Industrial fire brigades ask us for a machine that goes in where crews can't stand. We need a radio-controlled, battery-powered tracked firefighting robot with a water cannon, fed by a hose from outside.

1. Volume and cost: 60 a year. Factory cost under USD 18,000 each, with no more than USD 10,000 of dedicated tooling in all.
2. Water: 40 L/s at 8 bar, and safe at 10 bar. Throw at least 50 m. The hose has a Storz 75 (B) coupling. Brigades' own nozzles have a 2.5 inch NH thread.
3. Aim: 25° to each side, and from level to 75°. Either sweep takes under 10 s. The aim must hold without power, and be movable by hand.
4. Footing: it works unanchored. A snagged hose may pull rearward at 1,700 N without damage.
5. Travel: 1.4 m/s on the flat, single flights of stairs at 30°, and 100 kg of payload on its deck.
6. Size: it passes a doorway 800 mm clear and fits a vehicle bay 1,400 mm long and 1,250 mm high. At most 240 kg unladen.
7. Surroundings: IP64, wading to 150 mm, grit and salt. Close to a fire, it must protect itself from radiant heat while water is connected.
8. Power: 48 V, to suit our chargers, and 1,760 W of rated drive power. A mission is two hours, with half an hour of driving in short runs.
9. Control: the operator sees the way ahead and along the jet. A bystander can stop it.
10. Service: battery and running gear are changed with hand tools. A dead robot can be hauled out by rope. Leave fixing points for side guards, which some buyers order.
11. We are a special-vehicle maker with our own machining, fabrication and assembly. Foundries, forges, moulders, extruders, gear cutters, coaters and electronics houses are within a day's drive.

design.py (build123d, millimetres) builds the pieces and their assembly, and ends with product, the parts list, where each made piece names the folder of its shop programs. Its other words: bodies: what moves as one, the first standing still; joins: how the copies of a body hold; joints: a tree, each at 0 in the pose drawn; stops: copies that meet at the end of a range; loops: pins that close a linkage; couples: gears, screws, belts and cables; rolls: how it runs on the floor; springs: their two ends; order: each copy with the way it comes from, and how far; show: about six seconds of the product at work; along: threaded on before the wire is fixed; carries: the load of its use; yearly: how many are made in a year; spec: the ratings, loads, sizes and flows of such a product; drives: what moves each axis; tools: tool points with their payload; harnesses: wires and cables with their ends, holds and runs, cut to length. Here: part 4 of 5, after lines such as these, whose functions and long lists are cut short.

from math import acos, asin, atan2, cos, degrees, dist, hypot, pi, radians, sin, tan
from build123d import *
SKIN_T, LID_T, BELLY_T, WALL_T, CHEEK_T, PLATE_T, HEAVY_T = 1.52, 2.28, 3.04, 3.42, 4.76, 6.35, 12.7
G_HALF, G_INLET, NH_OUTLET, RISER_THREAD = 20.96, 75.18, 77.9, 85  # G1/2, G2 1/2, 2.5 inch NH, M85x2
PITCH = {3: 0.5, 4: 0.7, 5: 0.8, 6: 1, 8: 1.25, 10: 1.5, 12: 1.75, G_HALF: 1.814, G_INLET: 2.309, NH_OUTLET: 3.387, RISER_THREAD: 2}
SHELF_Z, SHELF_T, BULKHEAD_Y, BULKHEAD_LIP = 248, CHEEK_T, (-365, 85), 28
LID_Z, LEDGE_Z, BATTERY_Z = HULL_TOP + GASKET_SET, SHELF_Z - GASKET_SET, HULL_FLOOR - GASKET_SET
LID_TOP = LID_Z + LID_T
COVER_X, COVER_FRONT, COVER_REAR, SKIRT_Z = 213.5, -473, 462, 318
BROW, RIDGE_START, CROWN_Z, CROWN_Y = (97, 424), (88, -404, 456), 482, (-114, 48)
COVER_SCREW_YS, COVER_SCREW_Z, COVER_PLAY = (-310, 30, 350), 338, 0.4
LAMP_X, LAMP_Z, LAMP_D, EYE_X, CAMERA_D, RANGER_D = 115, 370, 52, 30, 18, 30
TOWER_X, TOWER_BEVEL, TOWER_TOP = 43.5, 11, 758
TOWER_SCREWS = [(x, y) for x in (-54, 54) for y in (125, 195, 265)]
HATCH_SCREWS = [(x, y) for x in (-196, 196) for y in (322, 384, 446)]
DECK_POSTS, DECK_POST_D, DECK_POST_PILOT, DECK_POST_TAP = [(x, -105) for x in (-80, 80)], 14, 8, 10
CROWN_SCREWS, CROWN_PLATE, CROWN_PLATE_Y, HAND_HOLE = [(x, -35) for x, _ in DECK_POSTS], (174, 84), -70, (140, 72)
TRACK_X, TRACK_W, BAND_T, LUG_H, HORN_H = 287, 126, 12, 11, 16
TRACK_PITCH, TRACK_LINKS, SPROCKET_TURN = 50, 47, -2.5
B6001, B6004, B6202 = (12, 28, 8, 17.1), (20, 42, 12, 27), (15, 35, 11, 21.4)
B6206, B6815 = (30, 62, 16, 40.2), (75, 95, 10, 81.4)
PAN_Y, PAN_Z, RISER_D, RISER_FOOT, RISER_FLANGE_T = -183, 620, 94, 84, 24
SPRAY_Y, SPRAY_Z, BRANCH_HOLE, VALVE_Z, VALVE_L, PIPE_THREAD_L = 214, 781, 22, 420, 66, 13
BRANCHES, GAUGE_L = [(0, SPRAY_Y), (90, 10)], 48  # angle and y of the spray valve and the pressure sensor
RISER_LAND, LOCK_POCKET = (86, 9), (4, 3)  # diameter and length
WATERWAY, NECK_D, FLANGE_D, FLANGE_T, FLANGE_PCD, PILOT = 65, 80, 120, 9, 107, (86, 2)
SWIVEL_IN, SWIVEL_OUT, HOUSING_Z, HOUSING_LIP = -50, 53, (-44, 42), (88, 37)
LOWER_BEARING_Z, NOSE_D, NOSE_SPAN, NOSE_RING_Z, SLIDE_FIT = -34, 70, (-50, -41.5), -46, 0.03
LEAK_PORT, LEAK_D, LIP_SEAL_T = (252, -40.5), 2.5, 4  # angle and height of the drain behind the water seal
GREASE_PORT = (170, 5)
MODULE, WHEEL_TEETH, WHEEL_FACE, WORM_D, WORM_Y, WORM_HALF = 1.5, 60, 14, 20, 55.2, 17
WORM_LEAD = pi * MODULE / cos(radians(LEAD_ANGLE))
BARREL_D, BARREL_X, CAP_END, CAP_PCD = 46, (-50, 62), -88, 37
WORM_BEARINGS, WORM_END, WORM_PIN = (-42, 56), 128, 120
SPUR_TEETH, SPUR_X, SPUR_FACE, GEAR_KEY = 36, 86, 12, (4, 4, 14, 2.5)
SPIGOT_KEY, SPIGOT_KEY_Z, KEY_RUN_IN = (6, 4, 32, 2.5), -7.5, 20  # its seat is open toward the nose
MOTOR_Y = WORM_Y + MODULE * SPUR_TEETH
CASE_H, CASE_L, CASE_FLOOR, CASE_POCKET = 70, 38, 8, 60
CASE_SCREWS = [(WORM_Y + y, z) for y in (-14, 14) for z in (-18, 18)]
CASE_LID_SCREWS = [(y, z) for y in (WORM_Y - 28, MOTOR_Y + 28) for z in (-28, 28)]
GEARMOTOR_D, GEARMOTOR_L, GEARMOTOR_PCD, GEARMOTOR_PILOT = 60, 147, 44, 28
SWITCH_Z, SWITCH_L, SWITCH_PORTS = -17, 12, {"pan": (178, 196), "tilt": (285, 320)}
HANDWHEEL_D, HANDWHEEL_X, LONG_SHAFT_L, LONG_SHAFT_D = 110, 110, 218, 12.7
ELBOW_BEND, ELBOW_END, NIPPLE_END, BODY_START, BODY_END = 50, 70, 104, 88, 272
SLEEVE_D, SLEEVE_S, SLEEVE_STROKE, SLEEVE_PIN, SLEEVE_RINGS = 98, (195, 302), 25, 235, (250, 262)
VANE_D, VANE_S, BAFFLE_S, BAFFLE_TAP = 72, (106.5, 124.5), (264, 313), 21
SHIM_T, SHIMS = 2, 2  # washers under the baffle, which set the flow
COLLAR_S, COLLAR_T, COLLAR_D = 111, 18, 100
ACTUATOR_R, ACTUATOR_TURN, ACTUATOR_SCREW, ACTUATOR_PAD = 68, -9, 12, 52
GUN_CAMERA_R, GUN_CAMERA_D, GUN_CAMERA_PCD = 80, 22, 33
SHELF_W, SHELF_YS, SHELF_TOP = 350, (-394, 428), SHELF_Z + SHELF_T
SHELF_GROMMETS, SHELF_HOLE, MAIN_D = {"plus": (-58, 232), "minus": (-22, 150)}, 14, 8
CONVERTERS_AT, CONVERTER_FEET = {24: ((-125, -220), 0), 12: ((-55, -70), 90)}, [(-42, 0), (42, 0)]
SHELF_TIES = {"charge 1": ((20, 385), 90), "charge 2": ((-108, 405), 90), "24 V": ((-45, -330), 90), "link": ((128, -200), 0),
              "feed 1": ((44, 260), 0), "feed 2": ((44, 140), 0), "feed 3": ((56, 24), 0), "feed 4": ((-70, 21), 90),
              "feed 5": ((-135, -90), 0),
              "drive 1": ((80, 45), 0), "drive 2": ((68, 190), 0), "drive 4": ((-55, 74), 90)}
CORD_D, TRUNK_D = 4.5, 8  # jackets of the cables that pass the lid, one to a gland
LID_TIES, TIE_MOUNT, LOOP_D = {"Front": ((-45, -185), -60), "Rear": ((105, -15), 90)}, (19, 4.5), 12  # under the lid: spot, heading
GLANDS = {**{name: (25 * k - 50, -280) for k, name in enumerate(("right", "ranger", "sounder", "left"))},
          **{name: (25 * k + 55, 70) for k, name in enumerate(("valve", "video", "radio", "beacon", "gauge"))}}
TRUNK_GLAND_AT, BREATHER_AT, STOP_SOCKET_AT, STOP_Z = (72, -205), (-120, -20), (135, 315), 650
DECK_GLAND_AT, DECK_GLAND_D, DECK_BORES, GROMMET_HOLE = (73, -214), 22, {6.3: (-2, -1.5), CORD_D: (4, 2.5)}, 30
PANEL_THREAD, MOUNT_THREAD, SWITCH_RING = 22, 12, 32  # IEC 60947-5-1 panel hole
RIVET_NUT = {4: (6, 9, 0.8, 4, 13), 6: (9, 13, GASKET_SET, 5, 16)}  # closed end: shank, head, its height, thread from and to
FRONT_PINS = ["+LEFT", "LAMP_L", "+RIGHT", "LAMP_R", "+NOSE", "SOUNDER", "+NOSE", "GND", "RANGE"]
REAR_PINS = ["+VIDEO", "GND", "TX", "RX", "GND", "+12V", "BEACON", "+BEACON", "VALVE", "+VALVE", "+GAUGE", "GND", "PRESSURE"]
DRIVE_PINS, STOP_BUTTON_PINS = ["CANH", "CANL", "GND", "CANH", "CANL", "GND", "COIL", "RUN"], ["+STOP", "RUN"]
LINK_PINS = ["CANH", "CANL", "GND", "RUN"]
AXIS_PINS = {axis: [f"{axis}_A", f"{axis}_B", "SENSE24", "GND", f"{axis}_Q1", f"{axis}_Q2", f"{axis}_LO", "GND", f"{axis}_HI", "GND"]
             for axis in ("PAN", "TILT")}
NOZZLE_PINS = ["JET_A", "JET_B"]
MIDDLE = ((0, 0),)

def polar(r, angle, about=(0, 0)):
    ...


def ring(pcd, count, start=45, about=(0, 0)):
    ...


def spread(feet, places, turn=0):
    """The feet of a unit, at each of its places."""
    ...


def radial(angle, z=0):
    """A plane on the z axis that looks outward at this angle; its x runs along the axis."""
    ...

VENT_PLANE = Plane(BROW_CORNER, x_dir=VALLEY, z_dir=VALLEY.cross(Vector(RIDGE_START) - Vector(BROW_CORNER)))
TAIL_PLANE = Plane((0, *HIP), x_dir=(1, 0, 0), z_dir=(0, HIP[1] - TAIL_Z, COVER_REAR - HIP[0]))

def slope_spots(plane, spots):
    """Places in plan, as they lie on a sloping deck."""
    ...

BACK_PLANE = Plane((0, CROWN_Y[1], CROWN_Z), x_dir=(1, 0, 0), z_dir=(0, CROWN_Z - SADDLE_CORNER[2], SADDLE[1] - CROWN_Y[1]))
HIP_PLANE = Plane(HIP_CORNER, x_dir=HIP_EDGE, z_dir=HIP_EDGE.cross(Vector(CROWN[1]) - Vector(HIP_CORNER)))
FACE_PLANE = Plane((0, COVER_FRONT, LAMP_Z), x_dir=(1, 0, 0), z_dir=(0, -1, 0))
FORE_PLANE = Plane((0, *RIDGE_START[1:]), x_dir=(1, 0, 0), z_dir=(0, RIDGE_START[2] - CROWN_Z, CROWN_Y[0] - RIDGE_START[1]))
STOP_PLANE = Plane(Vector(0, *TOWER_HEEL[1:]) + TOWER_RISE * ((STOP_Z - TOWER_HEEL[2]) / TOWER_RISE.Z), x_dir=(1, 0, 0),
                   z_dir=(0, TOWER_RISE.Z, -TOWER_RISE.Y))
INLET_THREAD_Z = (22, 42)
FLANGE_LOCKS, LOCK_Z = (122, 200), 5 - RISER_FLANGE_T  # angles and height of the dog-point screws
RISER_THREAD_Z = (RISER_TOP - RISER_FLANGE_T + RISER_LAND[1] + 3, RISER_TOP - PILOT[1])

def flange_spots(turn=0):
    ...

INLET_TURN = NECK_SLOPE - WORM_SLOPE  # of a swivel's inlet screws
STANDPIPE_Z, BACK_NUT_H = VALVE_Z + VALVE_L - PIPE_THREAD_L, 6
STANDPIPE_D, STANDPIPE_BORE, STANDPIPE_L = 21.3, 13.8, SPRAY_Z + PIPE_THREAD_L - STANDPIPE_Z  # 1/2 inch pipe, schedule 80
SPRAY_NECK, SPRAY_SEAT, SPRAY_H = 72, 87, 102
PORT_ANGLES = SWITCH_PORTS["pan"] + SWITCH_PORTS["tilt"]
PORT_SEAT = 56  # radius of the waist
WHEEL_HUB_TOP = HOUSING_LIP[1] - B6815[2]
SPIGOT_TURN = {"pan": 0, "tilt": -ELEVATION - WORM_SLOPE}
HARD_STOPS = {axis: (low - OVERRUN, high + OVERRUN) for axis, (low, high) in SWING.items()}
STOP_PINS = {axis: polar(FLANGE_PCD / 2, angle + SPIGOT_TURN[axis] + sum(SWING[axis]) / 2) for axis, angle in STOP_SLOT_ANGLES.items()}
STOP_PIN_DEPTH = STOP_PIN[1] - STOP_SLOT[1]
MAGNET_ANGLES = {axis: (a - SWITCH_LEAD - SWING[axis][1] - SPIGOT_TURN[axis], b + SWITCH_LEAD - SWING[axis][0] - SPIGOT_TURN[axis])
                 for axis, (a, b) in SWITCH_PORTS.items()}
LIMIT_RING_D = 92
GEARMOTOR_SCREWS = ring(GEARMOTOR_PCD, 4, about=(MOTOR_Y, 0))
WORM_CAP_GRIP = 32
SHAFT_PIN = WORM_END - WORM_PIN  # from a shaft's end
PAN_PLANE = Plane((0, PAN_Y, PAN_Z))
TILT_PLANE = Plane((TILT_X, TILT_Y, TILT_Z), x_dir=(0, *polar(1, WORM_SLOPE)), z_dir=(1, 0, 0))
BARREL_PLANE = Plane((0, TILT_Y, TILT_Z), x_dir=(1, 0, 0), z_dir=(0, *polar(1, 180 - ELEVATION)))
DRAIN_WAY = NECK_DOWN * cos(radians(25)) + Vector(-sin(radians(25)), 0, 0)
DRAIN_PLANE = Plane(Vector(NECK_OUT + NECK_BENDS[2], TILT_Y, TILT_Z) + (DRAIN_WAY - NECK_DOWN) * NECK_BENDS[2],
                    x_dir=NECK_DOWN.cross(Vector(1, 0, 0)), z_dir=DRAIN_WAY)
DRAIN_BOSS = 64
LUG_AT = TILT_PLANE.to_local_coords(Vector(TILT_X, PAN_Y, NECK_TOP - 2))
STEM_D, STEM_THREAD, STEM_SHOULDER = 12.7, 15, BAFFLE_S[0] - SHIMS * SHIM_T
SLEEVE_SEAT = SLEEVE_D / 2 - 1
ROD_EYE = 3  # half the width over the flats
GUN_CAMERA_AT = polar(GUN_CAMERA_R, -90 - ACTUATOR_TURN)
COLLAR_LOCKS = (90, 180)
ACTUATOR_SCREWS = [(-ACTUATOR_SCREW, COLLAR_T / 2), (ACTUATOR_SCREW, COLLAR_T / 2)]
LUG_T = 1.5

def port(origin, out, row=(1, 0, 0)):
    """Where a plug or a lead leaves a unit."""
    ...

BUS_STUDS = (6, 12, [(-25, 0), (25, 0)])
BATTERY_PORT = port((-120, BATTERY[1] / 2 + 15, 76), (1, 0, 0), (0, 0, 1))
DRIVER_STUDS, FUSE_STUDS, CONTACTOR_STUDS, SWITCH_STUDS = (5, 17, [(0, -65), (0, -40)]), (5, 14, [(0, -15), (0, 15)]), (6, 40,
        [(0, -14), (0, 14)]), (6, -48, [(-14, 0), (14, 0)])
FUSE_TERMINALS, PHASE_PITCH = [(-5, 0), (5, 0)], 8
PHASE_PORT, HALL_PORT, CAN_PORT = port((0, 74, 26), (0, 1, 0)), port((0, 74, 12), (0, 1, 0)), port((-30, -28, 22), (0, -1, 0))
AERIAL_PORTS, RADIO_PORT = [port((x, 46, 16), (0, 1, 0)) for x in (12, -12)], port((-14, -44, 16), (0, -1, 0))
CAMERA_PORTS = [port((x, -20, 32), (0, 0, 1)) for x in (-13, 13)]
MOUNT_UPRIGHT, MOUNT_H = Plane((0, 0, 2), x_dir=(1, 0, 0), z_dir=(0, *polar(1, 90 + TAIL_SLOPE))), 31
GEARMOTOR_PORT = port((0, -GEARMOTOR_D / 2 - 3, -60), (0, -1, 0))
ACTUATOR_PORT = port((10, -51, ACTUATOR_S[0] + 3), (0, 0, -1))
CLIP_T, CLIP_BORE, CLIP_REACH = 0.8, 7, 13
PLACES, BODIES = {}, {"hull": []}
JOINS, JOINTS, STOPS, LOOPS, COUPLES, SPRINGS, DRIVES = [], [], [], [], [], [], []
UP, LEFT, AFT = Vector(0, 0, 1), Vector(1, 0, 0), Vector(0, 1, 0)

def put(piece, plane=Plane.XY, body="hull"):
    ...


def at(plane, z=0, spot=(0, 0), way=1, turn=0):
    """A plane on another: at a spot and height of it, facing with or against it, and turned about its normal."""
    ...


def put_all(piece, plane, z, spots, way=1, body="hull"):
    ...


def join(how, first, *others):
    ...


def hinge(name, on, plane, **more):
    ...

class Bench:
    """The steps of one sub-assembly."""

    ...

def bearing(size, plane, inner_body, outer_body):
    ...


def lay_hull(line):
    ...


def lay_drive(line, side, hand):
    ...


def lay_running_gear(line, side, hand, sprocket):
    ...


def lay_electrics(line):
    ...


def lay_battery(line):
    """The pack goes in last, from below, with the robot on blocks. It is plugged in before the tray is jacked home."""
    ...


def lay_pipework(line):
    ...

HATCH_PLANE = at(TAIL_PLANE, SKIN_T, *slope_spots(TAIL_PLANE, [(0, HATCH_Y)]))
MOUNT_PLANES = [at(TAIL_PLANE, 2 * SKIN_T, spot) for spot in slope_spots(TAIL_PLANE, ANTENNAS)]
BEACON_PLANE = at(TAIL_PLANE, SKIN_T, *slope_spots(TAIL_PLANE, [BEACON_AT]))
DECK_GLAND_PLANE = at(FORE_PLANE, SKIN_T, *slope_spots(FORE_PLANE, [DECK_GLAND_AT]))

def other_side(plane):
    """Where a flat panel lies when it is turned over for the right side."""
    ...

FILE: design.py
def lay_cover(line):
    cover, tower = Bench("cover"), Bench("tower")  # TIG welded and ground flush
    deck = cover.fit(put("Deck"))
    rear = cover.fit(put("Rear deck"), AFT)
    join("weld", deck, rear)
    foot = tower.fit(put("Tower foot", at(BACK_PLANE, SKIN_T)))
    back = tower.fit(put("Tower back"), UP)
    front = tower.fit(put("Tower front"), Vector(0, -1, 1).normalized())
    join("weld", foot, back, front)
    join("weld", back, front)
    for side, hand in SIDES:
        slant = Vector(side, 0, 1).normalized()
        wall = cover.fit(put(f"Cover side {hand}"), LEFT * side, 150)
        vent = cover.fit(put("Vent panel", VENT_PLANE if side > 0 else other_side(VENT_PLANE)), slant)
        hip = cover.fit(put("Hip panel", HIP_PLANE if side > 0 else other_side(HIP_PLANE)), UP)
        join("weld", deck, wall, vent, hip)
        join("weld", rear, wall, hip)
        join("weld", vent, wall, hip)
        join("weld", tower.fit(put(f"Tower side {hand}"), LEFT * side), foot, back, front)
    for sheet, plane, spots in ((deck, BACK_PLANE, TOWER_SCREWS), (rear, TAIL_PLANE, HATCH_SCREWS)):
        join("press", sheet, *cover.fit(put_all("Clinch nut M4", plane, 0, slope_spots(plane, spots), -1), -plane.z_dir, 20))
    join("press", deck, *cover.fit(put_all("Clinch nut M4", Plane.XY, CROWN_Z, CROWN_SCREWS, -1), -UP, 20))
    join("snap", back, tower.fit(put("Tower grommet", at(Plane.XY, TOWER_TOP + SKIN_T, (0, SPRAY_Y))), UP, 20))
    join("snap", deck, cover.fit(put("Deck grommet", DECK_GLAND_PLANE), FORE_PLANE.z_dir, 20))
    tower.fit(put("Stop button", at(STOP_PLANE, SKIN_T)), STOP_PLANE.z_dir)
    tower.fit(put("Panel nut M22", at(STOP_PLANE, way=-1)), path=[tuple(STOP_PLANE.z_dir * -40), (0, 0, -240)])
    cover.fit(tower, UP)
    cover.fit(put_all("Button screw M4x8", BACK_PLANE, 2 * SKIN_T, slope_spots(BACK_PLANE, TOWER_SCREWS)), BACK_PLANE.z_dir, 20)
    cover.fit(put("Hatch", HATCH_PLANE), UP)
    cover.fit(put_all("Button screw M4x8", TAIL_PLANE, 2 * SKIN_T, slope_spots(TAIL_PLANE, HATCH_SCREWS)), TAIL_PLANE.z_dir, 20)
    for piece, xs in (("Headlight", (LAMP_X, -LAMP_X)), ("Front camera", [-EYE_X]), ("Range sensor", [EYE_X])):
        cover.fit(put_all(piece, FACE_PLANE, SKIN_T, [(x, 0) for x in xs]), -AFT)
        cover.fit(put_all(f"{piece} nut", FACE_PLANE, 0, [(x, 0) for x in xs], -1), AFT, 40)
    cover.fit([put("Beacon", BEACON_PLANE), *[put("Antenna mount", plane) for plane in MOUNT_PLANES]], TAIL_PLANE.z_dir, 30)
    cover.fit([put("Panel nut M22", at(BEACON_PLANE, -SKIN_T, way=-1)), *[put("Antenna nut", at(plane, -SKIN_T, way=-1))
            for plane in MOUNT_PLANES]], -TAIL_PLANE.z_dir, 30)
    line.fit(cover, UP, 500)
    line.fit(put("Crown plate", at(Plane.XY, CROWN_Z + SKIN_T)), UP, 20)
    line.fit(put_all("Button screw M4x8", Plane.XY, CROWN_Z + 2 * SKIN_T, DECK_POSTS + CROWN_SCREWS), UP, 20)
    for side, _ in SIDES:
        line.fit(put_all("Button screw M6x10", Plane.YZ, side * (COVER_X + SKIN_T), [(y, COVER_SCREW_Z) for y in COVER_SCREW_YS],
                         side), LEFT * side, 20)
    head = at(Plane.XY, SPRAY_Z, (0, SPRAY_Y))
    line.fit(put("Back nut", at(head, -BACK_NUT_H)), UP)
    line.fit(put("Sprinkler body", head), UP)
    line.fit(put("Sprinkler cap", head), UP)
    line.fit([put(whip, at(Plane(plane.location * MOUNT_UPRIGHT.location), MOUNT_H)) for whip,
              plane in zip(("Long whip", "Long whip", "Short whip"), MOUNT_PLANES)], UP)


def within(outer, inner):
    return Plane(outer.location * inner.location)


def lay_swivel(name, plane, fixed):
    """Housing, spigot, bearings and worm drive of one monitor axis."""
    bench, axis, worm_body, motor_body = Bench(f"{name} swivel"), plane.z_dir, f"{name} worm", f"{name} motor"
    turned, end = at(plane, turn=SPIGOT_TURN[name]), within(plane, Plane.YZ)
    worm_axis, along = at(end, 0, (WORM_Y, 0), turn=SPIGOT_TURN[name] * WHEEL_TEETH), end.z_dir
    motor_axis = at(end, 0, (MOTOR_Y, 0), turn=180 / SPUR_TEETH)
    housing = bench.fit(put("Swivel housing", plane, fixed))
    upper = bench.fit(bearing(6815, at(plane, WHEEL_HUB_TOP), name, fixed), -axis, 100)
    stop = bench.fit(put("Stop pin", at(plane, HOUSING_Z[1] - STOP_PIN_DEPTH, STOP_PINS[name]), fixed), axis, 20)
    join("press", housing, stop, bench.fit(put("Swivel seal", at(plane, HOUSING_Z[1] - LIP_SEAL_T), fixed), axis, 20))
    spigot = bench.fit(put("Spigot", turned, name), axis, 110)  # the inner ring stands on a tube for the last 10 mm
    wheel = bench.fit(put("Worm wheel", turned, name), -axis, 100)
    seat = at(within(turned, radial(0, SPIGOT_KEY_Z)), B6815[0] / 2 - SPIGOT_KEY[3])
    bench.fit(put("Spigot key", seat, name), -axis, 80)  # it slides in under the wheel, and the lower bearing shuts it in
    carrier = Bench(f"{name} limit ring")
    limit_ring = carrier.fit(put("Limit ring", turned, name))
    for angle in MAGNET_ANGLES[name]:
        pocket = at(within(turned, radial(angle, SWITCH_Z)), LIMIT_RING_D / 2 - 3)
        join("glue", limit_ring, carrier.fit(put("Magnet", pocket, name), pocket.z_dir, 10))
    bench.fit(carrier, -axis, 80)
    lower = bench.fit(bearing(6815, at(plane, LOWER_BEARING_Z), name, fixed), -axis)
    for seat, tight, sliding in zip((spigot, housing), upper, lower):
        join("press", seat, tight)
        join("glue", seat, sliding)  # retaining compound
    join("snap", spigot, bench.fit(put("Circlip 75", at(plane, LOWER_BEARING_Z, way=-1), name), -axis, 30))
    water_seal = Bench(f"{name} water seal")
    water_seal.fit(put("Seal ring", plane, fixed))
    water_seal.fit(put("Swivel O ring", at(plane, NOSE_RING_Z), fixed), axis, 20)
    bench.fit(water_seal, -axis, 30)
    bench.fit(put("Flange O ring", at(plane, SWIVEL_IN - PILOT[1] + 0.95), fixed), -axis, 20)
    bench.fit(put("Flange O ring", at(plane, SWIVEL_OUT + PILOT[1] - 0.95), name), axis, 20)

    worm = bench.fit(put("Worm", worm_axis, worm_body), along, 120, lead=WORM_LEAD, at=tuple(worm_axis.origin))
    for z, way in zip(WORM_BEARINGS, (-1, 1)):
        inner, outer = bench.fit(bearing(6001, at(worm_axis, z), worm_body, fixed), along * way, 90)
        join("press", worm, inner)
        join("press", housing, outer)
    cap = at(end, BARREL_X[0], (WORM_Y, 0), -1)
    bench.fit(put("Worm cap", cap, fixed), -along, 30)
    bench.fit(put_all("Cap screw M4x40", cap, WORM_CAP_GRIP, ring(CAP_PCD, 3, 0), body=fixed), -along)
    floor, lid = BARREL_X[1] + CASE_FLOOR, BARREL_X[1] + CASE_L
    bench.fit(put("Gear case", at(end, BARREL_X[1]), fixed), along, 80)
    motor = bench.fit([put("Gearmotor case", at(end, BARREL_X[1], (MOTOR_Y, 0)), fixed),
                       put("Gearmotor shaft", at(motor_axis, BARREL_X[1]), motor_body)], -along, 200)
    bench.fit(put_all("Cap screw M5x16", end, floor, CASE_SCREWS + GEARMOTOR_SCREWS, body=fixed), along)
    seat = at(within(worm_axis, radial(0, SPUR_X)), B6001[0] / 2 - GEAR_KEY[3])
    join("press", worm, bench.fit(put("Gear key", seat, worm_body), path=[tuple(seat.z_dir * 4), tuple(along * 60)]))
    driven = bench.fit(put("Spur gear", at(worm_axis, SPUR_X), worm_body), along, 70)
    driver = bench.fit(put("Spur gear", at(motor_axis, SPUR_X), motor_body), along, 70)
    gear_lid = bench.fit(put("Gear lid", at(end, lid), fixed), along)
    join("press", gear_lid, bench.fit(put("Worm seal", at(worm_axis, lid + 1), fixed), along))
    bench.fit(put_all("Button screw M4x16", end, lid + PLATE_T, CASE_LID_SCREWS, body=fixed), along)
    for angle in PORT_ANGLES:
        seat = at(within(plane, radial(angle, SWITCH_Z)), PORT_SEAT)
        if (name, angle) == ("tilt", SWITCH_PORTS["tilt"][0]):
            bench.fit(put("Cable clip", seat, fixed), seat.z_dir, 15)
            seat = at(seat, CLIP_T)
        bench.fit(put("Limit switch" if angle in SWITCH_PORTS[name] else "Port plug", seat, fixed), seat.z_dir, 15)
    seat = at(within(plane, radial(*GREASE_PORT)), PORT_SEAT)
    bench.fit(put("Grease nipple", seat, fixed), seat.z_dir, 15)

    hinge(name, fixed, plane, range=list(HARD_STOPS[name]))
    STOPS.extend({"joint": name, "at": angle, "between": [spigot, stop]} for angle in HARD_STOPS[name])
    hinge(worm_body, fixed, worm_axis)
    hinge(motor_body, fixed, at(motor_axis, BARREL_X[1]))
    COUPLES.append({"follows": worm_body, "drive": name, "ratio": WHEEL_TEETH, "between": [worm, wheel]})
    COUPLES.append({"follows": motor_body, "drive": worm_body, "ratio": -1, "between": [driver, driven]})
    # 1.6 N m, or 2.5 at the bridge's current limit, x 60 x 0.38. The worm locks itself.
    DRIVES.append({"joint": name, "by": motor, "rated": 36, "peak": 55, "speed": 12 if name == "pan" else 10, "brake": False})
    return bench, worm_axis


def lay_pin(line, axis, z, length, body, *through):
    plane = within(axis, radial(0, z))
    pin = line.fit(put(f"Spring pin {length}", at(plane, -length / 2), body), plane.z_dir, length + 2)
    JOINS.extend([pin, copy, "press"] for copy in through)


ACTUATOR_PLANE = at(BARREL_PLANE, turn=ACTUATOR_TURN)


def lay_monitor(line):
    swivel, worm_axis = lay_swivel("pan", PAN_PLANE, "hull")
    wheel = swivel.fit(put("Handwheel", at(worm_axis, HANDWHEEL_X), "pan worm"), LEFT)
    lay_pin(swivel, worm_axis, WORM_PIN, 26, "pan worm", wheel, "Worm-1")
    top = at(PAN_PLANE, SWIVEL_IN)
    swivel.fit(put("Riser flange", top), -UP)
    swivel.fit(put_all("Cap screw M6x25", top, -FLANGE_T, flange_spots(INLET_TURN), -1), -UP)
    line.fit(swivel, UP)
    for angle in FLANGE_LOCKS:
        lock = within(top, radial(angle, LOCK_Z))
        line.fit(put("Dog screw M6x16", at(lock, RISER_LAND[0] / 2 - LOCK_POCKET[1] + 16)), lock.z_dir, 30)

    upper = Bench("gooseneck")
    swivel, worm_axis = lay_swivel("tilt", TILT_PLANE, "pan")
    along, outlet = worm_axis.z_dir, Bench("outlet")
    neck = upper.fit(put("Gooseneck", body="pan"))
    join("weld", neck, upper.fit(put("Shaft lug", at(within(TILT_PLANE, Plane.YZ), LUG_AT.X - PLATE_T / 2, (WORM_Y, 0)), "pan"),
                                 -TILT_PLANE.y_dir, 20))
    upper.fit(put("Drain plug", at(DRAIN_PLANE, DRAIN_BOSS), "pan"), DRAIN_WAY, 20)
    coupling = swivel.fit(put("Shaft coupling", at(worm_axis, WORM_END + 0.5), "tilt worm"), along)
    lay_pin(swivel, worm_axis, WORM_PIN, 20, "tilt worm", coupling, "Worm-2")
    upper.fit(swivel, path=[(4, 0, 0), (0, -250, 0)])
    upper.fit(put_all("Cap screw M6x25", TILT_PLANE, SWIVEL_IN - FLANGE_T, flange_spots(INLET_TURN), -1, "pan"), -LEFT, 40)
    shaft = upper.fit(put("Handwheel shaft", at(worm_axis, WORM_END + 1), "tilt worm"), along, 120)
    lay_pin(upper, worm_axis, WORM_END + 1 + SHAFT_PIN, 20, "tilt worm", coupling, shaft)
    wheel = upper.fit(put("Handwheel", at(worm_axis, HANDWHEEL_X + 1 + LONG_SHAFT_L), "tilt worm"), along)
    lay_pin(upper, worm_axis, WORM_PIN + 1 + LONG_SHAFT_L, 26, "tilt worm", wheel, shaft)
    elbow = outlet.fit(put("Outlet elbow", BARREL_PLANE, "tilt"))
    join("weld", elbow, outlet.fit(put("Outlet nipple", BARREL_PLANE, "tilt"), BARREL_PLANE.z_dir))
    upper.fit(outlet, LEFT, 30)
    upper.fit(put_all("Flange screw M6x18", TILT_PLANE, SWIVEL_OUT + FLANGE_T, flange_spots(SPIGOT_TURN["tilt"]), body="tilt"),
              LEFT, 30)
    line.fit(upper, UP, 30)
    line.fit(put_all("Flange screw M6x18", PAN_PLANE, SWIVEL_OUT + FLANGE_T, flange_spots(), body="pan"), UP, 30)

    nozzle, plane, ahead = Bench("nozzle"), ACTUATOR_PLANE, BARREL_PLANE.z_dir
    nozzle.fit(put("Nozzle body", plane, "tilt"))
    nozzle.fit(put("Flow vane", plane, "tilt"), -ahead)
    nozzle.fit(put("Nozzle gasket", at(plane, VANE_S[0] - 3), "tilt"), -ahead)
    nozzle.fit(put("Baffle stem", plane, "tilt"), ahead, 180)
    for k in range(SHIMS):
        nozzle.fit(put("Flow washer", at(plane, STEM_SHOULDER + k * SHIM_T), "tilt"), ahead)
    nozzle.fit(put("Baffle", plane, "tilt"), ahead)
    line.fit(nozzle, ahead)
    line.fit(put("Nozzle collar", at(plane, COLLAR_S), "tilt"), ahead, 220)
    for angle in COLLAR_LOCKS:
        lock = within(plane, radial(angle, COLLAR_S + COLLAR_T / 2))
        line.fit(put("Set screw M6x10", at(lock, (NECK_D - 0.1) / 2 + 10), "tilt"), lock.z_dir, 12)
    line.fit([put("Sleeve O ring", at(plane, s), "tilt") for s in SLEEVE_RINGS], ahead, 80)
    line.fit(put("Pattern sleeve", plane, "pattern"), ahead, 130)
    side, ram_axis = within(plane, Plane.YZ), at(plane, 0, (ACTUATOR_R, 0))
    line.fit(put("Sleeve post", at(side, SLEEVE_SEAT, (0, SLEEVE_PIN)), "pattern"), side.z_dir)
    actuator = line.fit([put("Actuator case", ram_axis, "tilt"), put("Actuator rod", ram_axis, "pattern")], side.z_dir)
    line.fit([*put_all("Cap screw M4x40", side, 2 * ACTUATOR_R - ACTUATOR_PAD, spread(ACTUATOR_SCREWS, [(0, COLLAR_S)]),
                       body="tilt"),
              put("Button screw M6x30", at(side, ACTUATOR_R + ROD_EYE, (0, SLEEVE_PIN)), "pattern")], side.z_dir)
    line.fit(put("Actuator knob", ram_axis, "tilt"), -ahead, 20)  # it turns with the actuator's lead screw
    line.fit(put("Gun camera", at(plane, COLLAR_S + COLLAR_T, GUN_CAMERA_AT), "tilt"), ahead)
    line.fit(put_all("Cap screw M3x8", plane, COLLAR_S + COLLAR_T + 3, ring(GUN_CAMERA_PCD, 4, about=GUN_CAMERA_AT), body="tilt"),
             ahead)
    JOINTS.append({"name": "pattern", "type": "slide", "on": "tilt", "moves": "pattern", "at": tuple(at(plane, SLEEVE_PIN).origin),
                   "axis": tuple(ahead), "range": [-SLEEVE_STROKE, 0]})
    DRIVES.append({"joint": "pattern", "by": actuator, "rated": 400, "peak": 600, "speed": 5, "brake": False})


SIDES = ((1, "left"), (-1, "right"))
LINE = Bench()
lay_hull(LINE)
SPROCKETS = [lay_drive(LINE, side, hand) for side, hand in SIDES]
lay_electrics(LINE)
lay_pipework(LINE)
lay_cover(LINE)
for (side, hand), sprocket in zip(SIDES, SPROCKETS):
    lay_running_gear(LINE, side, hand, sprocket)
lay_monitor(LINE)
lay_battery(LINE)


# 48 V, 50 A, and 67 A at the drivers' limit: battery, plug, 100 A fuse, main switch with 70 A breaker, contactor, both motor drivers.
# Each driver feeds its motor's phases (22 A, 53 A for a minute), Hall sensors and spring brake.
# 48 V, 5 A: main switch, 8 A fuse, 24 V converter. 48 V, 2 A: main switch, 4 A fuse, 12 V converter. Both fuses come out at the rear wall.
# Charging, 10 A: socket, blocking diode, 15 A fuse, battery. The diode keeps the socket's pins dead.
# 24 V, 4 A: monitor board, with an H-bridge each for pan, tilt and pattern, and inputs for two encoders and four limit switches.
# 12 V, 3.5 A: control board and control radio. Lamps, sounder and range sensor, beacon, spray valve, pressure sensor,
# video radio and stop circuit hang on self-resetting fuses, so that a burnt lead takes only its own branch out.
# Each camera has a coaxial cable straight to the video radio, which feeds it.
# CAN joins the control board to both drivers and the monitor board. The stop button lies in series with the coils of the contactor
# and of the monitor board's relay: it cuts the track drivers and the three H-bridges, and the brakes fall in. The monitor's logic
# and encoders stay alive, so the aim is kept and handwheel moves are counted. It homes once, dry, when it is switched on.

HARNESSES, LID_BUILT = [], "Fuse cover-1"  # the lid is wired on the bench
COLOURS = {"+": "red", "12V": "red", "24V": "red", "SENSE": "brown", "GND": "black", "CANH": "yellow", "CANL": "green", "": "blue"}
CORE_COLOURS = {"1": "brown", "2": "white", "3": "blue", "4": "black"}  # IEC 60947-5-2


def end(copy, by, mouth, **more):
    """An end on a bought unit; mouth is in the unit's own coordinates."""
    piece, number = copy.rsplit("-", 1)
    plane = Plane(PLACES[piece][int(number) - 1] * mouth.location)
    return {"on": copy, "by": by, "at": tuple(plane.origin), "out": tuple(plane.z_dir), "row": tuple(plane.x_dir), **more}


def back(copy, by, z, **more):
    return end(copy, by, port((0, 0, z), (0, 0, -1)), **more)


def lug(copy, terminals, k, angle, stack=0):
    d, z, spots = terminals
    return end(copy, f"ring M{d}", port((*spots[k], z + LUG_T * stack), (*polar(1, angle), 0), (0, 0, 1 if z > 0 else -1)))


def terminal(fuse, k):
    return end(f"{fuse} fuse-1", "ferrule", port((*FUSE_TERMINALS[k], -44), (0, 0, -1)))


def header(board, ref, **more):
    return {"board": f"{board} board-1", "ref": ref, **more}


def ties(*names, lift=4):
    return {name: {"tie": "Shelf-1", "at": (*SHELF_TIES[name][0], SHELF_TOP + lift), "along": (*polar(1, 90 + SHELF_TIES[name][1]),
            0)} for name in names}


def lid_mounts(*spots):
    return {f"mount {k}": {"by": "glue", "on": "Lid-1", "at": (*spot, LID_TOP + CORD_D / 2 + 0.3), "along": tuple(AFT)}
            for k, spot in enumerate(spots, 1)}


def under_lid(spot, along, d):
    """A bonded mount on the lid's underside, for a bundle of this diameter."""
    return {"by": "glue", "on": "Lid-1", "at": (*spot, LID_Z - d / 2 - 0.3), "along": tuple(along)}


def gland(copy, spot):
    return {"by": copy, "at": (*spot, LID_TOP + 5), "along": tuple(UP)}


def colour(net):
    return next(shade for word, shade in COLOURS.items() if net.startswith(word))


def wire(net, start, stop, size, amps):
    return [net, start, stop, f"{size} {colour(net)}", amps]


def fan(socket, nets, *loads):
    """The wires from a board's socket, pin by pin, to loads (end, pins, size, amps)."""
    targets = [(f"{name}.{pin}", size, amps) for name, pins, size, amps in loads for pin in pins]
    return [wire(net, f"{socket}.{k}", *target) for k, (net, target) in enumerate(zip(nets, targets), 1)]


def harness(name, after, ends, runs, wires=(), holds=None, **more):
    HARNESSES.append({"name": name, "after": after, "ends": ends, "holds": holds or {}, "runs": runs, "wires": list(wires), **more})


def link(name, a, b, way, nets, size, amps, after="@main switch", holds=None, cover=None):
    run = {"via": ["a", *way, "b"], **({"cover": cover} if cover else {})}
    harness(name, after, {"a": a, "b": b}, [run], [wire(net, f"a.{k}", f"b.{k}", size, amps) for k, net in enumerate(nets, 1)],
            holds)


def sleeved(*via, cover="braid"):
    return {"via": list(via), "cover": cover}


def cord(start, stop, cores):
    return {"kind": f"{max(len(cores), 3)}x0.25 PUR cable", "d": CORD_D, "from": start, "to": stop, "cores": cores}


def cords(name, socket, nets, loop, loads):
    """A service loop from the board to a mount on the lid, then a jacketed cable for each load (end, pins, amps, lengths under
    and over the lid) through a gland of its own. Their IP67 plugs go on after threading."""
    board_pins, (spot, turn) = enumerate(nets, 1), LID_TIES[name]
    mount = {"tie": f"Tie mount-{list(LID_TIES).index(name) + 1}", "at": (*spot, LID_Z - TIE_MOUNT[1] - LOOP_D / 2),
             "along": (*polar(1, turn), 0)}
    ends, holds, runs, cables = {"board": socket}, {"mount": mount}, [sleeved("board", *loop, "mount", cover="ties")], []
    for load, (plug, pins, amps, under, over) in loads.items():
        ends[load] = {**plug, "fitted_in_place": True}
        holds[f"{load} gland"] = gland(f"Gland M12-{list(GLANDS).index(load) + 1}", GLANDS[load])
        runs.append(["mount", under, f"{load} gland", over, load])
        cables.append(cord("board", load, [[net, str(k), pin, CORE_COLOURS[pin], amps] for pin, (k, net) in zip(pins, board_pins)]))
    harness(name, LID_BUILT, ends, runs, holds=holds, cables=cables)


MAIN, BRANCH, PHASE, FEED = (f"{area} mm2 silicone" for area in (16, 10, 6, 1.5))
LOAD, SIGNAL = "AWG22 PTFE", "AWG26 PTFE"

def wire_power():
    harness("Battery lead", "@main switch",
            {"plug": end("Battery-1", "SB175 2", BATTERY_PORT, fitted_in_place=True), "fuse": lug("Fuse 100 A-1", FUSE_STUDS, 0, 283),
             "bar": lug("Minus bar-1", BUS_STUDS, 0, 90)},
            [sleeved("plug", 360, (15, 100, 170), (60, 180, 140), (50, 260, 130), (-20, 265, 135), "fork"),
             ["fork", 85, "plus", 125, "fuse"], ["fork", 95, "minus", 120, "bar"]],
            [wire("+BAT", "plug.1", "fuse.1", MAIN, 67), wire("GND", "plug.2", "bar.1", MAIN, 67)],
            {"fork": {"at": (-42, 200, 175), "along": (0, -0.5, 0.87)},
             **{pole: {"by": f"Shelf grommet-{k}", "at": (*spot, SHELF_Z + SHELF_T / 2), "along": tuple(UP)}
                for k, (pole, spot) in enumerate(SHELF_GROMMETS.items(), 1)}})
    link("Fuse to switch", lug("Fuse 100 A-1", FUSE_STUDS, 1, 180, 1), lug("Main switch-1", SWITCH_STUDS, 0, 180), [80], ["+FUSED"],
         MAIN, 67)
    link("Switch to contactor", lug("Main switch-1", SWITCH_STUDS, 1, 0), lug("Contactor-1", CONTACTOR_STUDS, 1, 105), [175],
         ["+48V"], MAIN, 67)
    link("Control fuse feed", lug("Contactor-1", CONTACTOR_STUDS, 1, 60, 1), terminal("Control", 0), [165], ["+48V"], BRANCH, 2)
    link("Monitor fuse feed", lug("Contactor-1", CONTACTOR_STUDS, 1, 20, 2), terminal("Monitor", 1), [190], ["+48V"], BRANCH, 5)
    link("Charge fuse feed", lug("Fuse 100 A-1", FUSE_STUDS, 1, 220), lug("Charge fuse-1", FUSE_STUDS, 0, -40), [55], ["+FUSED"],
         BRANCH, 10)
    for k, (side, hand) in enumerate(SIDES):
        driver, motor, inward = f"Motor driver-{k + 1}", f"Drive stator-{k + 1}", 90 + 90 * side
        link(f"Plus {hand}", lug("Contactor-1", CONTACTOR_STUDS, 0, 270 + 55 * side, k), lug(driver, DRIVER_STUDS, 1, inward),
             [130 + 5 * side], ["+DRIVE"], BRANCH, 30)
        link(f"Minus {hand}", lug("Minus bar-1", BUS_STUDS, 1, 80 - 35 * side, k), lug(driver, DRIVER_STUDS, 0,
                inward + 30 * side),
             [120] if side > 0 else [170, (-28, 100, 284)], ["GND"], BRANCH, 30)
        face = Plane(PLACES["Drive stator"][k])
        top = face.to_local_coords(face.origin + Vector(-side, 0, 2).normalized())
        phases, sensors = (end(motor, "lead", port(top * 42 + UP * z, top, top.cross(UP))) for z in (17, 38))
        link(f"Phases {hand}", phases, end(driver, "ferrule", PHASE_PORT, pitch=PHASE_PITCH), [86],
             [f"{phase}{k + 1}" for phase in "UVW"], PHASE, 22)
        link(f"Hall and brake {hand}", sensors, end(driver, "Micro-Fit 2x4", HALL_PORT), [60],
             [f"{net}{k + 1}" for net in ("+5V_", "GND_", "HALL_A", "HALL_B", "HALL_C", "+BRAKE", "BRAKE")], "AWG24 PTFE", 0.4,
             cover="sleeve")
    inlet, outlet = port((0, 37, 12), (0, 1, 0)), port((0, -37, 12), (0, -1, 0))
    charging = [wire(*ends, "2.5 mm2 silicone", 10) for ends in (("+CHARGER", "socket.1", "anode.1"), ("GND", "socket.2", "return.1"),
                                                                 ("+CHARGE", "cathode.1", "charge fuse.1"))]
    harness("Converter feed", "@main switch",
            {"fuse 12": terminal("Control", 1), "fuse 24": terminal("Monitor", 0), "minus": lug("Minus bar-1", BUS_STUDS, 1, 240, 2),
             **{f"to {volts}": end(f"Converter {volts} V-1", "lead", inlet) for volts in CONVERTERS_AT},
             "socket": back("Charge socket-1", "solder", -18, pitch=8), "return": lug("Minus bar-1", BUS_STUDS, 1, 80, 3),
             "anode": lug("Charge diode-1", FUSE_STUDS, 0, 0), "cathode": lug("Charge diode-1", FUSE_STUDS, 1, 150),
             "charge fuse": lug("Charge fuse-1", FUSE_STUDS, 1, 10)},
            [["fuse 12", 165, "feed 1"], ["fuse 24", 160, "feed 1"], ["anode", 55, "socket", 230, (80, 400, 275), "feed 1"],
             ["cathode", 100, "charge 1", 135, "charge 2", 35, "charge fuse"],
             ["feed 1", 125, "feed 2", 125, "feed 3", 165, (20, -8, 258), "feed 4"],
             ["feed 2", 95, "return"], ["minus", 105, "feed 4"],
             ["feed 4", 130, (-115, -35, 262), "to 12"], ["feed 4", 150, "feed 5", 100, "to 24"]],
            [wire(net, f"{source}.1", f"to {volts}.{pin}", FEED, amps) for volts, rail, amps in ((24, "+MONITOR", 5),
                    (12, "+AUX", 2))
             for pin, (net, source) in enumerate(((rail, f"fuse {volts}"), ("GND", "minus")), 1)] + charging,
            {**ties("feed 1", "feed 2", lift=5.5), **ties("feed 3", "feed 4", "feed 5", "charge 1", "charge 2")})
    link("12 V", end("Converter 12 V-1", "lead", outlet), header("Control", "J1"), [53], ["12V_IN", "GND"], "AWG18 silicone", 3.5)
    link("24 V", end("Converter 24 V-1", "lead", outlet), header("Monitor", "J1"), [125, "24 V", 85], ["24V_IN", "GND"],
         "AWG18 silicone", 4, holds=ties("24 V"))


def wire_control():
    link("Board link", header("Control", "J5"), header("Monitor", "J5"), [100, "link", 100], LINK_PINS, LOAD, 0.1,
         holds=ties("link", lift=3), cover="twisted")
    harness("Drive control", "@main switch",
            {"board": header("Control", "J4"), "left": end("Motor driver-1", "JST XH 3", CAN_PORT), "right": end("Motor driver-2",
                    "JST XH 3", CAN_PORT),
             "coil": end("Contactor-1", "lead", port((28, 0, 20), (1, 0, 0), (0, 1, 0)))},
            [sleeved("board", 85, "drive 1"), sleeved("drive 1", 135, "left", cover="twisted"), sleeved("drive 1", 160, "drive 4",
                    160, "right", cover="twisted"),
             ["drive 1", 150, "drive 2"], ["drive 2", 80, "coil"]],
            fan("board", DRIVE_PINS, ("left", "123", LOAD, 0.1), ("right", "123", LOAD, 0.1), ("coil", "12", LOAD, 0.3)),
            ties("drive 1", "drive 2", "drive 4"))
    link("Stop lead", back("Stop socket-1", "lead", -10), header("Control", "J6"),
         [110, "rear", 135, "middle", 135, "front", 300, (168, -120, 305), (150, -175, 295), (108, -160, 280)], STOP_BUTTON_PINS, LOAD, 0.3,
         LID_BUILT, {name: under_lid((172, y), AFT, 4) for name, y in (("rear", 240), ("middle", 110), ("front", -20))}, "sleeve")
    mount = at(STOP_PLANE, -CORD_D / 2 - 0.3, (0, 100))
    harness("Stop", "@cover", {"button": end("Stop button-1", "lead", port((0, 6, -20), (0, 1, 0))),
                               "plug": end("Stop socket-1", "M12 4", port((0, 0, 14), UP))},
            [["button", 98, "mount", 300, (10, 250, 440), (80, 285, 415), "plug"]],
            holds={"mount": {"by": "glue", "on": "Tower back-1", "at": tuple(mount.origin), "along": tuple(mount.y_dir)}},
            cables=[cord("button", "plug", [[net, pin, pin, CORE_COLOURS[pin], 0.3] for pin, net in zip("12", ("+STOP", "RUN"))])])
    lamps = [back(f"Headlight-{k}", "M8 3", -34, keyed=f"label {hand}") for k, (_, hand) in enumerate(SIDES, 1)]
    cords("Front", header("Control", "J2"), FRONT_PINS, [320, (50, -165, 275), (0, -125, 296), (-50, -85, 302), (-85, -125, 306)],
          {"left": (lamps[0], "13", 0.6, 150, 200), "right": (lamps[1], "13", 0.6, 135, 185),
           "sounder": (end("Sounder-1", "M8 3", port((0, 10, 32), (0, 1, 0))), "13", 0.2, 140, 130),
           "ranger": (back("Range sensor-1", "M12 4", -30), "134", 0.1, 135, 170)})
    cords("Rear", header("Control", "J3"), REAR_PINS, [330, (85, 15, 275), (30, -5, 285), (20, -65, 297), (65, -95, 302), (103, -65, 307)],
          {"video": (end("Video radio-1", "M8 3", RADIO_PORT, keyed="by lead length"), "13", 1, 135, 175),
           "radio": (end("Control radio-1", "M8 4", RADIO_PORT), "2431", 0.2, 120, 100),
           "beacon": (back("Beacon-1", "M8 3", -16), "31", 0.1, 120, 250),
           "valve": (end("Spray valve-1", "M8 3", port((0, -58, 32), (0, -1, 0))), "31", 0.7, 140, 195),
           "gauge": (end("Pressure sensor-1", "M12 4", port((0, 0, GAUGE_L), UP)), "134", 0.02, 140, 115)})
    aerials = (("Video", 0, [250, (75, 410, 345), (120, 440, 335)]), ("Video", 1, [400, (0, 390, 408), (-100, 400, 340)]),
               ("Control", 0, [230, (190, 330, 340), (175, 385, 340)]))  # long enough to stand the hatch on its edge
    for k, (radio, mouth, way) in enumerate(aerials, 1):
        harness(f"Aerial {k}", "@pipework", {"a": end(f"{radio} radio-1", "SMA", AERIAL_PORTS[mouth]),
                                             "b": back(f"Antenna mount-{k}", "SMA", -12)},
                [["a", *way, "b"]], cables=[{"kind": "coax RG316", "d": 2.5, "from": "a", "to": "b"}])


def deck_entry(bore, lift=0):
    return {"at": tuple(at(DECK_GLAND_PLANE, lift, list(DECK_BORES.values())[bore]).origin), "along": tuple(DECK_GLAND_PLANE.z_dir)}


def wire_video():
    front = (back("Front camera-1", "M8 4", -28), [160, "mount 1", 142, "mount 2", 142, "mount 3", 175, "mount 4", 182],
             lid_mounts((28, 130), (28, -10), (28, -150), (-72, -275)))
    gun = (back("Gun camera-1", "M8 4", -26, fitted_in_place=True),
           [180, "mount 1", 122, "mount 2", 275, (48, -100, 400), "deck", 420, (85, -225, 530), (80, -295, 505), (30, -335, 485),
            (0, -376, 530)], {**lid_mounts((40, 110), (40, -10)), "deck": {"by": "Deck grommet-1", **deck_entry(1)}})
    for name, mouth, (camera, way, holds) in zip(("Front", "Gun"), CAMERA_PORTS, (front, gun)):
        harness(f"{name} video", "@lid",
                {"radio": end("Video radio-1", "M8 4", mouth, exit=tuple(-AFT), keyed=f"label {name.lower()}"), "camera": camera},
                [["radio", *way, "camera"]], holds=holds,
                cables=[{"kind": "screened high-flex camera cable, 75 ohm video line and 2x0.14", "d": CORD_D, "from": "radio",
                         "to": "camera", "amps": 0.2}])


def wire_monitor():
    conduit = "grey conduit 4.5"
    sockets = {"J2": header("Monitor", "J2", fitted_in_place=True, keyed="white housing"), "J3": header("Monitor", "J3",
            fitted_in_place=True, keyed="red housing"),
               "J4": header("Monitor", "J4", fitted_in_place=True)}
    pair = {"by": "push-pull 22", "at": (150, -125, 330)}  # IP68; it is parted through the hand hole under the crown plate
    ends = {"plug": {**pair, "out": tuple(-AFT), "mates": "Monitor feed.socket"},
            "actuator": end("Actuator case-1", "M8 3", ACTUATOR_PORT)}
    wires = fan("J4", NOZZLE_PINS, ("actuator", "13", LOAD, 0.5))
    for k, axis in enumerate(("pan", "tilt")):
        ends[f"{axis} motor"] = end(f"Gearmotor case-{k + 1}", "M12 8", GEARMOTOR_PORT)
        ends.update({f"{axis} {limit}": end(f"Limit switch-{2 * k + n}", "M8 3", port((0, 0, SWITCH_L), UP),
                                            keyed=f"label {limit}")
                     for n, limit in enumerate(("low", "high"), 1)})
        wires += fan(f"J{k + 2}", AXIS_PINS[axis.upper()], (f"{axis} motor", "12", LOAD, 1.5), (f"{axis} motor", "3456", SIGNAL, 0.02),
                     (f"{axis} low", "13", SIGNAL, 0.01), (f"{axis} high", "13", SIGNAL, 0.01))
    angled = {"pan motor": (1, 0, 0), "tilt motor": (0, 0.6, -0.8), "tilt low": (0, 0.84, 0.54), "tilt high": (0.6, -0.3, -0.74)}
    for name, way in angled.items():
        ends[name].update(exit=way, row=tuple(Vector(way).cross(Vector(ends[name]["out"]))))
    under = within(TILT_PLANE, radial(SWITCH_PORTS["tilt"][0], SWITCH_Z + CLIP_REACH)).offset(PORT_SEAT + CLIP_T + CLIP_BORE / 2)
    holds = {"deck": {"by": "Deck grommet-1", **deck_entry(0)}, "fork": deck_entry(0, 12),
             "pan fork": {"by": "glue", "on": "Gear case-1", "at": (82, -145, PAN_Z - CASE_H / 2 - 5), "along": tuple(AFT)},
             "motor wrap": {"by": "tape", "on": "Gearmotor case-1", "at": (-50, PAN_Y + MOTOR_Y, PAN_Z - GEARMOTOR_D / 2 - 2),
                            "along": tuple(-LEFT)},
             "under": {"by": "Cable clip-1", "at": tuple(under.origin), "along": tuple(under.y_dir)}}
    runs = [sleeved("plug", 210, "deck", 12, "fork", cover="sleeve"),
            sleeved("fork", 142, "pan fork", cover=conduit), sleeved("pan fork", 116, (70, -90, 568), "pan motor", cover="sleeve"),
            sleeved("pan fork", 175, (40, -100, 577), "motor wrap", cover="sleeve"), sleeved("motor wrap", 145, "pan low", cover="sleeve"),
            sleeved("motor wrap", 180, (-112, -170, 585), "pan high", cover="sleeve"),
            sleeved("fork", 312, (20, -262, 484), (-60, -330, 480), (-108, -355, 495), "under", cover=conduit),
            sleeved("under", 60, "tilt low", cover="sleeve"), sleeved("under", 60, "tilt high", cover="sleeve"),
            sleeved("under", 230, (-143, -263, 600), (-150, -295, 660), "tilt motor", cover="sleeve"),
            sleeved("fork", 430, (118, -250, 490), (128, -315, 450), (85, -365, 469), (62, -394, 558), "actuator", cover=conduit)]
    cores = [[net, str(pin), str(pin), colour(net) + " 0.34 mm2" * size.startswith(LOAD), amps]
             for pin, (net, _, _, size, amps) in enumerate(wires, 1)]
    harness("Monitor feed", LID_BUILT,
            {**sockets, "jacket": {"by": "strip", "at": (80, -255, 266), "along": tuple(AFT)},
             "socket": {**pair, "out": tuple(AFT), "mates": "Monitor.plug"}},
            [*([ref, length, "jacket"] for ref, length in zip(sockets, (45, 45, 62))),
             ["jacket", 400, (95, -180, 260), (150, -150, 260), (195, -200, 262), (165, -245, 270), (105, -225, 272), "gland",
              340, (65, -150, 385), (60, -60, 340), (105, -10, 328), "mount", 30, "socket"]],
            [[net, start, f"jacket.{pin}", *rest] for pin, (net, start, _, *rest) in enumerate(wires, 1)],
            {"gland": gland("Gland M16-1", TRUNK_GLAND_AT),
             "mount": {"by": "glue", "on": "Lid-1", "at": (150, -61, LID_TOP + TRUNK_D / 2 + 2), "along": tuple(AFT)}},
            cables=[{"kind": "22x0.14 screened PUR hybrid cable, twisted pairs, its six motor cores 0.34", "d": TRUNK_D,
                     "from": "jacket", "to": "socket", "cores": cores}])
    harness("Monitor", "Gun camera-1", ends, runs, [[net, f"plug.{pin}", *rest] for pin, (net, _, *rest) in enumerate(wires, 1)],
            holds)


wire_power()
wire_control()
wire_video()
wire_monitor()


# Pieces

STEEL, SHEET, STRONG, SHAFT, STAINLESS = "mild steel S235", "steel DC01", "structural steel S355", "steel C45", "stainless steel 304"
ALLOY, ALLOY_SHEET, CASTING, BRONZE = "aluminium 6061-T6", "aluminium 5052-H32", "aluminium A356", "phosphor bronze"
RED, BLACK, ANODISED, ZINC = "#e01018 paint", "#161616 paint", "#141414 anodised", "zinc steel"


def made(folder, material, finish, **more):
    return {"folder": folder, "material": material, "finish": finish, **more}


def bought(name, material=None, finish=None, grams=None, **more):
    return {"bought": name, **({"material": material, "finish": finish, "grams": grams} if material else {}), **more}


def stainless(name):
    return {"bought": name, "finish": "stainless steel"}


def thread(male, d, z0, z1, spots=MIDDLE, on=Plane.XY, pitch=None):
    return [{"male": male, "d": d, "pitch": pitch or PITCH[d], "from": tuple(at(on, z0, spot).origin),
             "to": tuple(at(on, z1, spot).origin)} for spot in spots]


def panel_nut(d, pitch, high, grams):
    return bought(f"panel nut M{d}x{pitch}", "brass", "nickel", grams, threads=thread(False, d, 0, high, pitch=pitch))


def rivet_nut(d, grams):
    start, end = RIVET_NUT[d][3:]
    return bought(f"closed-end knurled rivet nut M{d} with head seal", "stainless steel", "stainless steel", grams,
                  threads=thread(False, d, -start, -end))


REDUCER_NAME = "right-angle hypoid gearbox 20:1, 120 N m, hollow output 25"
MOTOR_NAME = "brushless motor 48 V 880 W 3000 rpm, 2.8 N m, 7 N m peak, frame 86, with Hall sensors and spring brake"
GEARMOTOR_NAME = "planetary gear motor 24 V 30 W, 120 rpm, 1.6 N m, with two-channel open-collector Hall encoder 24 V, M12 socket, IP67"
ACTUATOR_NAME = "linear actuator 24 V 12 W, 400 N, stroke 25, with end switches, hand drive and M8 socket, IP67"
PIECES = {
    "Belly": made("belly", STEEL, BLACK),
    "Hull side left": made("hull_side_left", STEEL, BLACK),
    "Hull side right": made("hull_side_right", STEEL, BLACK),
    "Post pad": made("post_pad", STEEL, BLACK),
    "Drain boss": made("drain_boss", STEEL, BLACK),
    "Frame post": made("frame_post", STRONG, BLACK),
    "Tow eye": made("tow_eye", STRONG, BLACK),
    "Bulkhead": made("bulkhead", STEEL, BLACK),
    "Ledge": made("ledge", STEEL, BLACK),
    "Battery tray": made("battery_tray", STRONG, BLACK),
    "Lid gasket": made("lid_gasket", "foam", "black foam"),
    "Lid": made("lid", ALLOY_SHEET, "aluminium"),
    "Deck": made("deck", SHEET, RED),
    "Rear deck": made("rear_deck", SHEET, RED),
    "Cover side left": made("cover_side_left", SHEET, RED),
    "Cover side right": made("cover_side_right", SHEET, RED),
    "Vent panel": made("vent_panel", SHEET, RED),
    "Hip panel": made("hip_panel", SHEET, RED),
    "Hatch": made("hatch", SHEET, RED),
    "Tower front": made("tower_front", SHEET, RED),
    "Tower back": made("tower_back", SHEET, RED),
    "Tower side left": made("tower_side_left", SHEET, RED),
    "Tower side right": made("tower_side_right", SHEET, RED),
    "Tower foot": made("tower_foot", SHEET, RED),
    "Frame plate": made("frame_plate", STEEL, BLACK),
    "Post spacer": made("post_spacer", STEEL, BLACK),
    "Plate spacer": made("plate_spacer", STEEL, BLACK),
    "Guard post": made("guard_post", ALLOY, ANODISED),
    "Pivot pin": made("pivot_pin", STAINLESS, "stainless steel"),
    "Arm cheek 1": made("arm_cheek_1", STRONG, BLACK),
    "Arm cheek 2": made("arm_cheek_2", STRONG, BLACK),
    "Arm cheek 3": made("arm_cheek_3", STRONG, BLACK),
    "Arm cheek 4": made("arm_cheek_4", STRONG, BLACK),
    "Bogie cheek 1": made("bogie_cheek_1", STRONG, BLACK),
    "Bogie cheek 2": made("bogie_cheek_2", STRONG, BLACK),
    "Arm hub": made("arm_hub", STRONG, BLACK),
    "Bogie hub": made("bogie_hub", STRONG, BLACK),
    "Long bush": made("long_bush", "acetal (POM)", "black plastic"),
    "Short bush": made("short_bush", "acetal (POM)", "black plastic"),
    "Spring eye": made("spring_eye", STAINLESS, "stainless steel"),
    "Spring guide": made("spring_guide", ALLOY, ANODISED),
    "Bump stop": made("bump_stop", "rubber NR", "black rubber"),
    "Spring": made("spring", "spring steel", BLACK),
    "Wheel axle": made("wheel_axle", STRONG, BLACK),
    "Roller axle": made("roller_axle", SHAFT, BLACK),
    "Idler axle": made("idler_axle", SHAFT, ZINC),
    "Tension block": made("tension_block", ALLOY, ANODISED),
    "Road wheel": made("road_wheel", ALLOY, ANODISED),
    "Road wheel cap": made("road_wheel_cap", ALLOY, ANODISED),
    "Idler": made("idler", ALLOY, ANODISED),
    "Idler cap": made("idler_cap", ALLOY, ANODISED),
    "Sprocket": made("sprocket", "wear steel 450 HB", BLACK),
    "Sprocket hub": made("sprocket_hub", SHAFT, "nickel"),
    "Sprocket cap": made("sprocket_cap", ALLOY, ANODISED),
    "End washer": made("end_washer", STEEL, ZINC),
    "Drive housing": made("drive_housing", ALLOY, ANODISED),
    "Drive shaft": made("drive_shaft", "alloy steel 42CrMo4", "nickel"),
    "Feed pipe": made("feed_pipe", STAINLESS, "stainless steel"),
    "Inlet nipple": made("inlet_nipple", STAINLESS, "stainless steel", threads=thread(True, G_INLET, *INLET_THREAD_Z[::-1])),
    "Riser": made("riser", STAINLESS, RED, threads=thread(True, RISER_THREAD, *RISER_THREAD_Z[::-1])),
    "Riser flange": made("riser_flange", ALLOY, RED,
                         threads=thread(False, RISER_THREAD, RISER_LAND[1] + 1 - RISER_FLANGE_T, -PILOT[1])),
    "Bridge": made("bridge", STAINLESS, "stainless steel"),
    "Deck post": made("deck_post", STAINLESS, "stainless steel"),
    "Pipe strap": made("pipe_strap", STAINLESS, "stainless steel"),
    "Branch nipple": made("branch_nipple", STAINLESS, "stainless steel", threads=thread(True, G_HALF, PIPE_THREAD_L, 3)),
    "Standpipe": made("standpipe", STAINLESS, BLACK, threads=thread(True, G_HALF, 0, PIPE_THREAD_L) + thread(True, G_HALF,
            STANDPIPE_L, STANDPIPE_L - PIPE_THREAD_L - BACK_NUT_H)),
    "Sprinkler body": made("sprinkler_body", ALLOY, ANODISED, threads=thread(False, G_HALF, 0, PIPE_THREAD_L + 3) + thread(True, 12,
            SPRAY_H, SPRAY_SEAT + 3)),
    "Sprinkler cap": made("sprinkler_cap", ALLOY, ANODISED, threads=thread(False, 12, SPRAY_SEAT, SPRAY_H)),
    "Swivel housing": made("swivel_housing", CASTING, RED),
    "Spigot": made("spigot", ALLOY, RED),
    "Seal ring": made("seal_ring", ALLOY, RED),
    "Worm wheel": made("worm_wheel", BRONZE, "bronze"),
    "Limit ring": made("limit_ring", ALLOY, "aluminium"),
    "Worm": made("worm", "stainless steel 303", "stainless steel"),
    "Spur gear": made("spur_gear", SHAFT, "blackened steel"),
    "Gear case": made("gear_case", ALLOY, RED),
    "Gear lid": made("gear_lid", ALLOY, RED),
    "Worm cap": made("worm_cap", ALLOY, ANODISED),
    "Shaft coupling": made("shaft_coupling", STAINLESS, "stainless steel"),
    "Handwheel shaft": made("handwheel_shaft", STAINLESS, "stainless steel"),
    "Gooseneck": made("gooseneck", CASTING, RED),
    "Shaft lug": made("shaft_lug", ALLOY, RED),
    "Outlet elbow": made("outlet_elbow", CASTING, RED),
    "Outlet nipple": made("outlet_nipple", ALLOY, RED, threads=thread(True, NH_OUTLET, NIPPLE_END, BODY_START)),
    "Nozzle body": made("nozzle_body", ALLOY, ANODISED, threads=thread(False, NH_OUTLET, BODY_START, VANE_S[0] - 6)),
    "Nozzle gasket": made("nozzle_gasket", "rubber EPDM", "black rubber"),
    "Flow vane": made("flow_vane", ALLOY, ANODISED, threads=thread(False, 10, *VANE_S)),
    "Baffle stem": made("baffle_stem", STAINLESS, "stainless steel", threads=thread(True, 10, VANE_S[1] - STEM_THREAD,
            VANE_S[1] - 3) + thread(True, 10, BAFFLE_S[0] + STEM_THREAD, STEM_SHOULDER + 3)),
    "Baffle": made("baffle", ALLOY, ANODISED, threads=thread(False, 10, BAFFLE_S[0], BAFFLE_S[0] + BAFFLE_TAP)),
    "Pattern sleeve": made("pattern_sleeve", ALLOY, ANODISED),
    "Sleeve post": made("sleeve_post", STAINLESS, "stainless steel"),
    "Nozzle collar": made("nozzle_collar", ALLOY, ANODISED),
    "Shelf": made("shelf", ALLOY_SHEET, "aluminium"),
    "Control board": made("control_board", "FR4", "green plastic"),
    "Monitor board": made("monitor_board", "FR4", "green plastic"),
    "Return roller": made("return_roller", ALLOY, ANODISED),
    "Motor cradle": made("motor_cradle", STEEL, BLACK),
    "Tray gasket": made("tray_gasket", "foam", "black foam"),
    "Fuse cover": made("fuse_cover", ALLOY_SHEET, "aluminium"),
    "Fuse gasket": made("fuse_gasket", "foam", "black foam"),
    "Crown plate": made("crown_plate", SHEET, RED),
    "Riser collar": made("riser_collar", STAINLESS, RED),
    "Track": bought(f"endless rubber track belt {TRACK_W} x {TRACK_PITCH} pitch x {TRACK_LINKS} links, flame retardant, steel corded",
                    "rubber", "#34302e rubber", 10500),
    "Battery": bought("lithium battery 48 V 60 Ah with protection board, thermistor, feet, handles and SB175 socket",
                      "steel", "#2a4a8a paint", 22000),
    "Minus bar": bought("insulated bus bar 150 A, two studs M6", "PA6", "black plastic", 70),
    "Motor driver": bought("brushless motor driver 48 V, 30 A, 60 A peak, CAN, with brake output", "aluminium", "aluminium", 600),
    "Converter 24 V": bought("DC converter 48 V to 24 V 240 W", "aluminium", "aluminium", 300),
    "Converter 12 V": bought("DC converter 48 V to 12 V 120 W", "aluminium", "aluminium", 280),
    "Fuse 100 A": bought("MIDI fuse 58 V 100 A in holder", "PA6", "black plastic", 60),
    "Charge fuse": bought("bolt-down fuse 58 V 15 A in holder", "PA6", "black plastic", 60),
    "Charge diode": bought("blocking diode module 25 A, insulated base", "PA6", "black plastic", 70),
    "Control fuse": bought("DC fuse 10x38, 4 A, in a sealed panel holder", "PA6", "black plastic", 35,
                           threads=thread(True, PANEL_THREAD, 0, -14, pitch=1)),
    "Monitor fuse": bought("DC fuse 10x38, 8 A, in a sealed panel holder", "PA6", "black plastic", 35,
                           threads=thread(True, PANEL_THREAD, 0, -14, pitch=1)),
    "Contactor": bought("DC contactor 100 A, coil 12 V 3 W, with precharge resistor", "PA6", "black plastic", 250),
    "Control radio": bought("radio control modem 12 V 2 W, IP67", "aluminium", "aluminium", 160),
    "Video radio": bought("two-channel video transmitter 12 V 8 W, with current-limited camera supplies, IP67",
                          "aluminium", "aluminium", 180),
    "Sounder": bought("alarm sounder 12 V 2 W, IP67", "ABS", "black plastic", 50),
    "Main switch": bought("sealed battery isolator switch 48 V with 70 A circuit breaker, IP67", "PA6", "red plastic", 140,
                          threads=thread(True, PANEL_THREAD, 10, -BELLY_T, pitch=1)),
    "Stop button": bought("emergency stop switch 22 mm, normally closed, IP67, with M12 lead", "PA6", "red plastic", 50,
                          threads=thread(True, PANEL_THREAD, 0, -14, pitch=1)),
    "Charge socket": bought("capped charging socket, 2 pins, 20 A, IP67", "PA6", "black plastic", 30,
                            threads=thread(True, PANEL_THREAD, 0, -18, pitch=1)),
    "Stop socket": bought("panel socket M12, 4 pins, IP68, with potted leads", "brass", "nickel", 25,
                          threads=thread(True, 16, 0, -10, pitch=1.5)),
    "Headlight": bought("LED headlight 12 V 7 W, IP67", "aluminium", "chrome", 130, threads=thread(True, LAMP_D, 0, -14,
            pitch=1.5)),
    "Front camera": bought("flush camera 1080p 12 V 1.5 W, IP67", "ABS", "black plastic", 25, threads=thread(True, CAMERA_D, 0, -28,
            pitch=1)),
    "Range sensor": bought("ultrasonic range sensor M30 12 V 0.5 W", "PBT-GF30", "white plastic", 45, threads=thread(True, RANGER_D,
            0, -30, pitch=1.5)),
    "Beacon": bought("LED beacon lamp 12 V 1 W, IP65", "PC", "#c00814 plastic", 35, threads=thread(True, PANEL_THREAD, 0, -16,
            pitch=1)),
    "Antenna mount": bought("swivel antenna mount with SMA socket", "brass", "chrome", 55, threads=thread(True, MOUNT_THREAD, 0,
            -12, pitch=1) + thread(True, 6, MOUNT_H, MOUNT_H + 8, on=MOUNT_UPRIGHT)),
    "Long whip": bought("collinear whip antenna 640 long", "stainless steel", "black plastic", 70, threads=thread(False, 6, 0, 10)),
    "Short whip": bought("whip antenna 190 long", "stainless steel", "black plastic", 20, threads=thread(False, 6, 0, 10)),
    "Breather": bought("membrane breather M12x1.5, IP68", "PA6", "black plastic", 3, threads=thread(True, 12, 0, -9, pitch=1.5)),
    "Gland M12": bought("cable gland M12x1.5, IP68", "PA6", "black plastic", 5, threads=thread(True, 12, 0, -9, pitch=1.5)),
    "Gland M16": bought("cable gland M16x1.5, IP68", "PA6", "black plastic", 8, threads=thread(True, 16, 0, -9, pitch=1.5)),
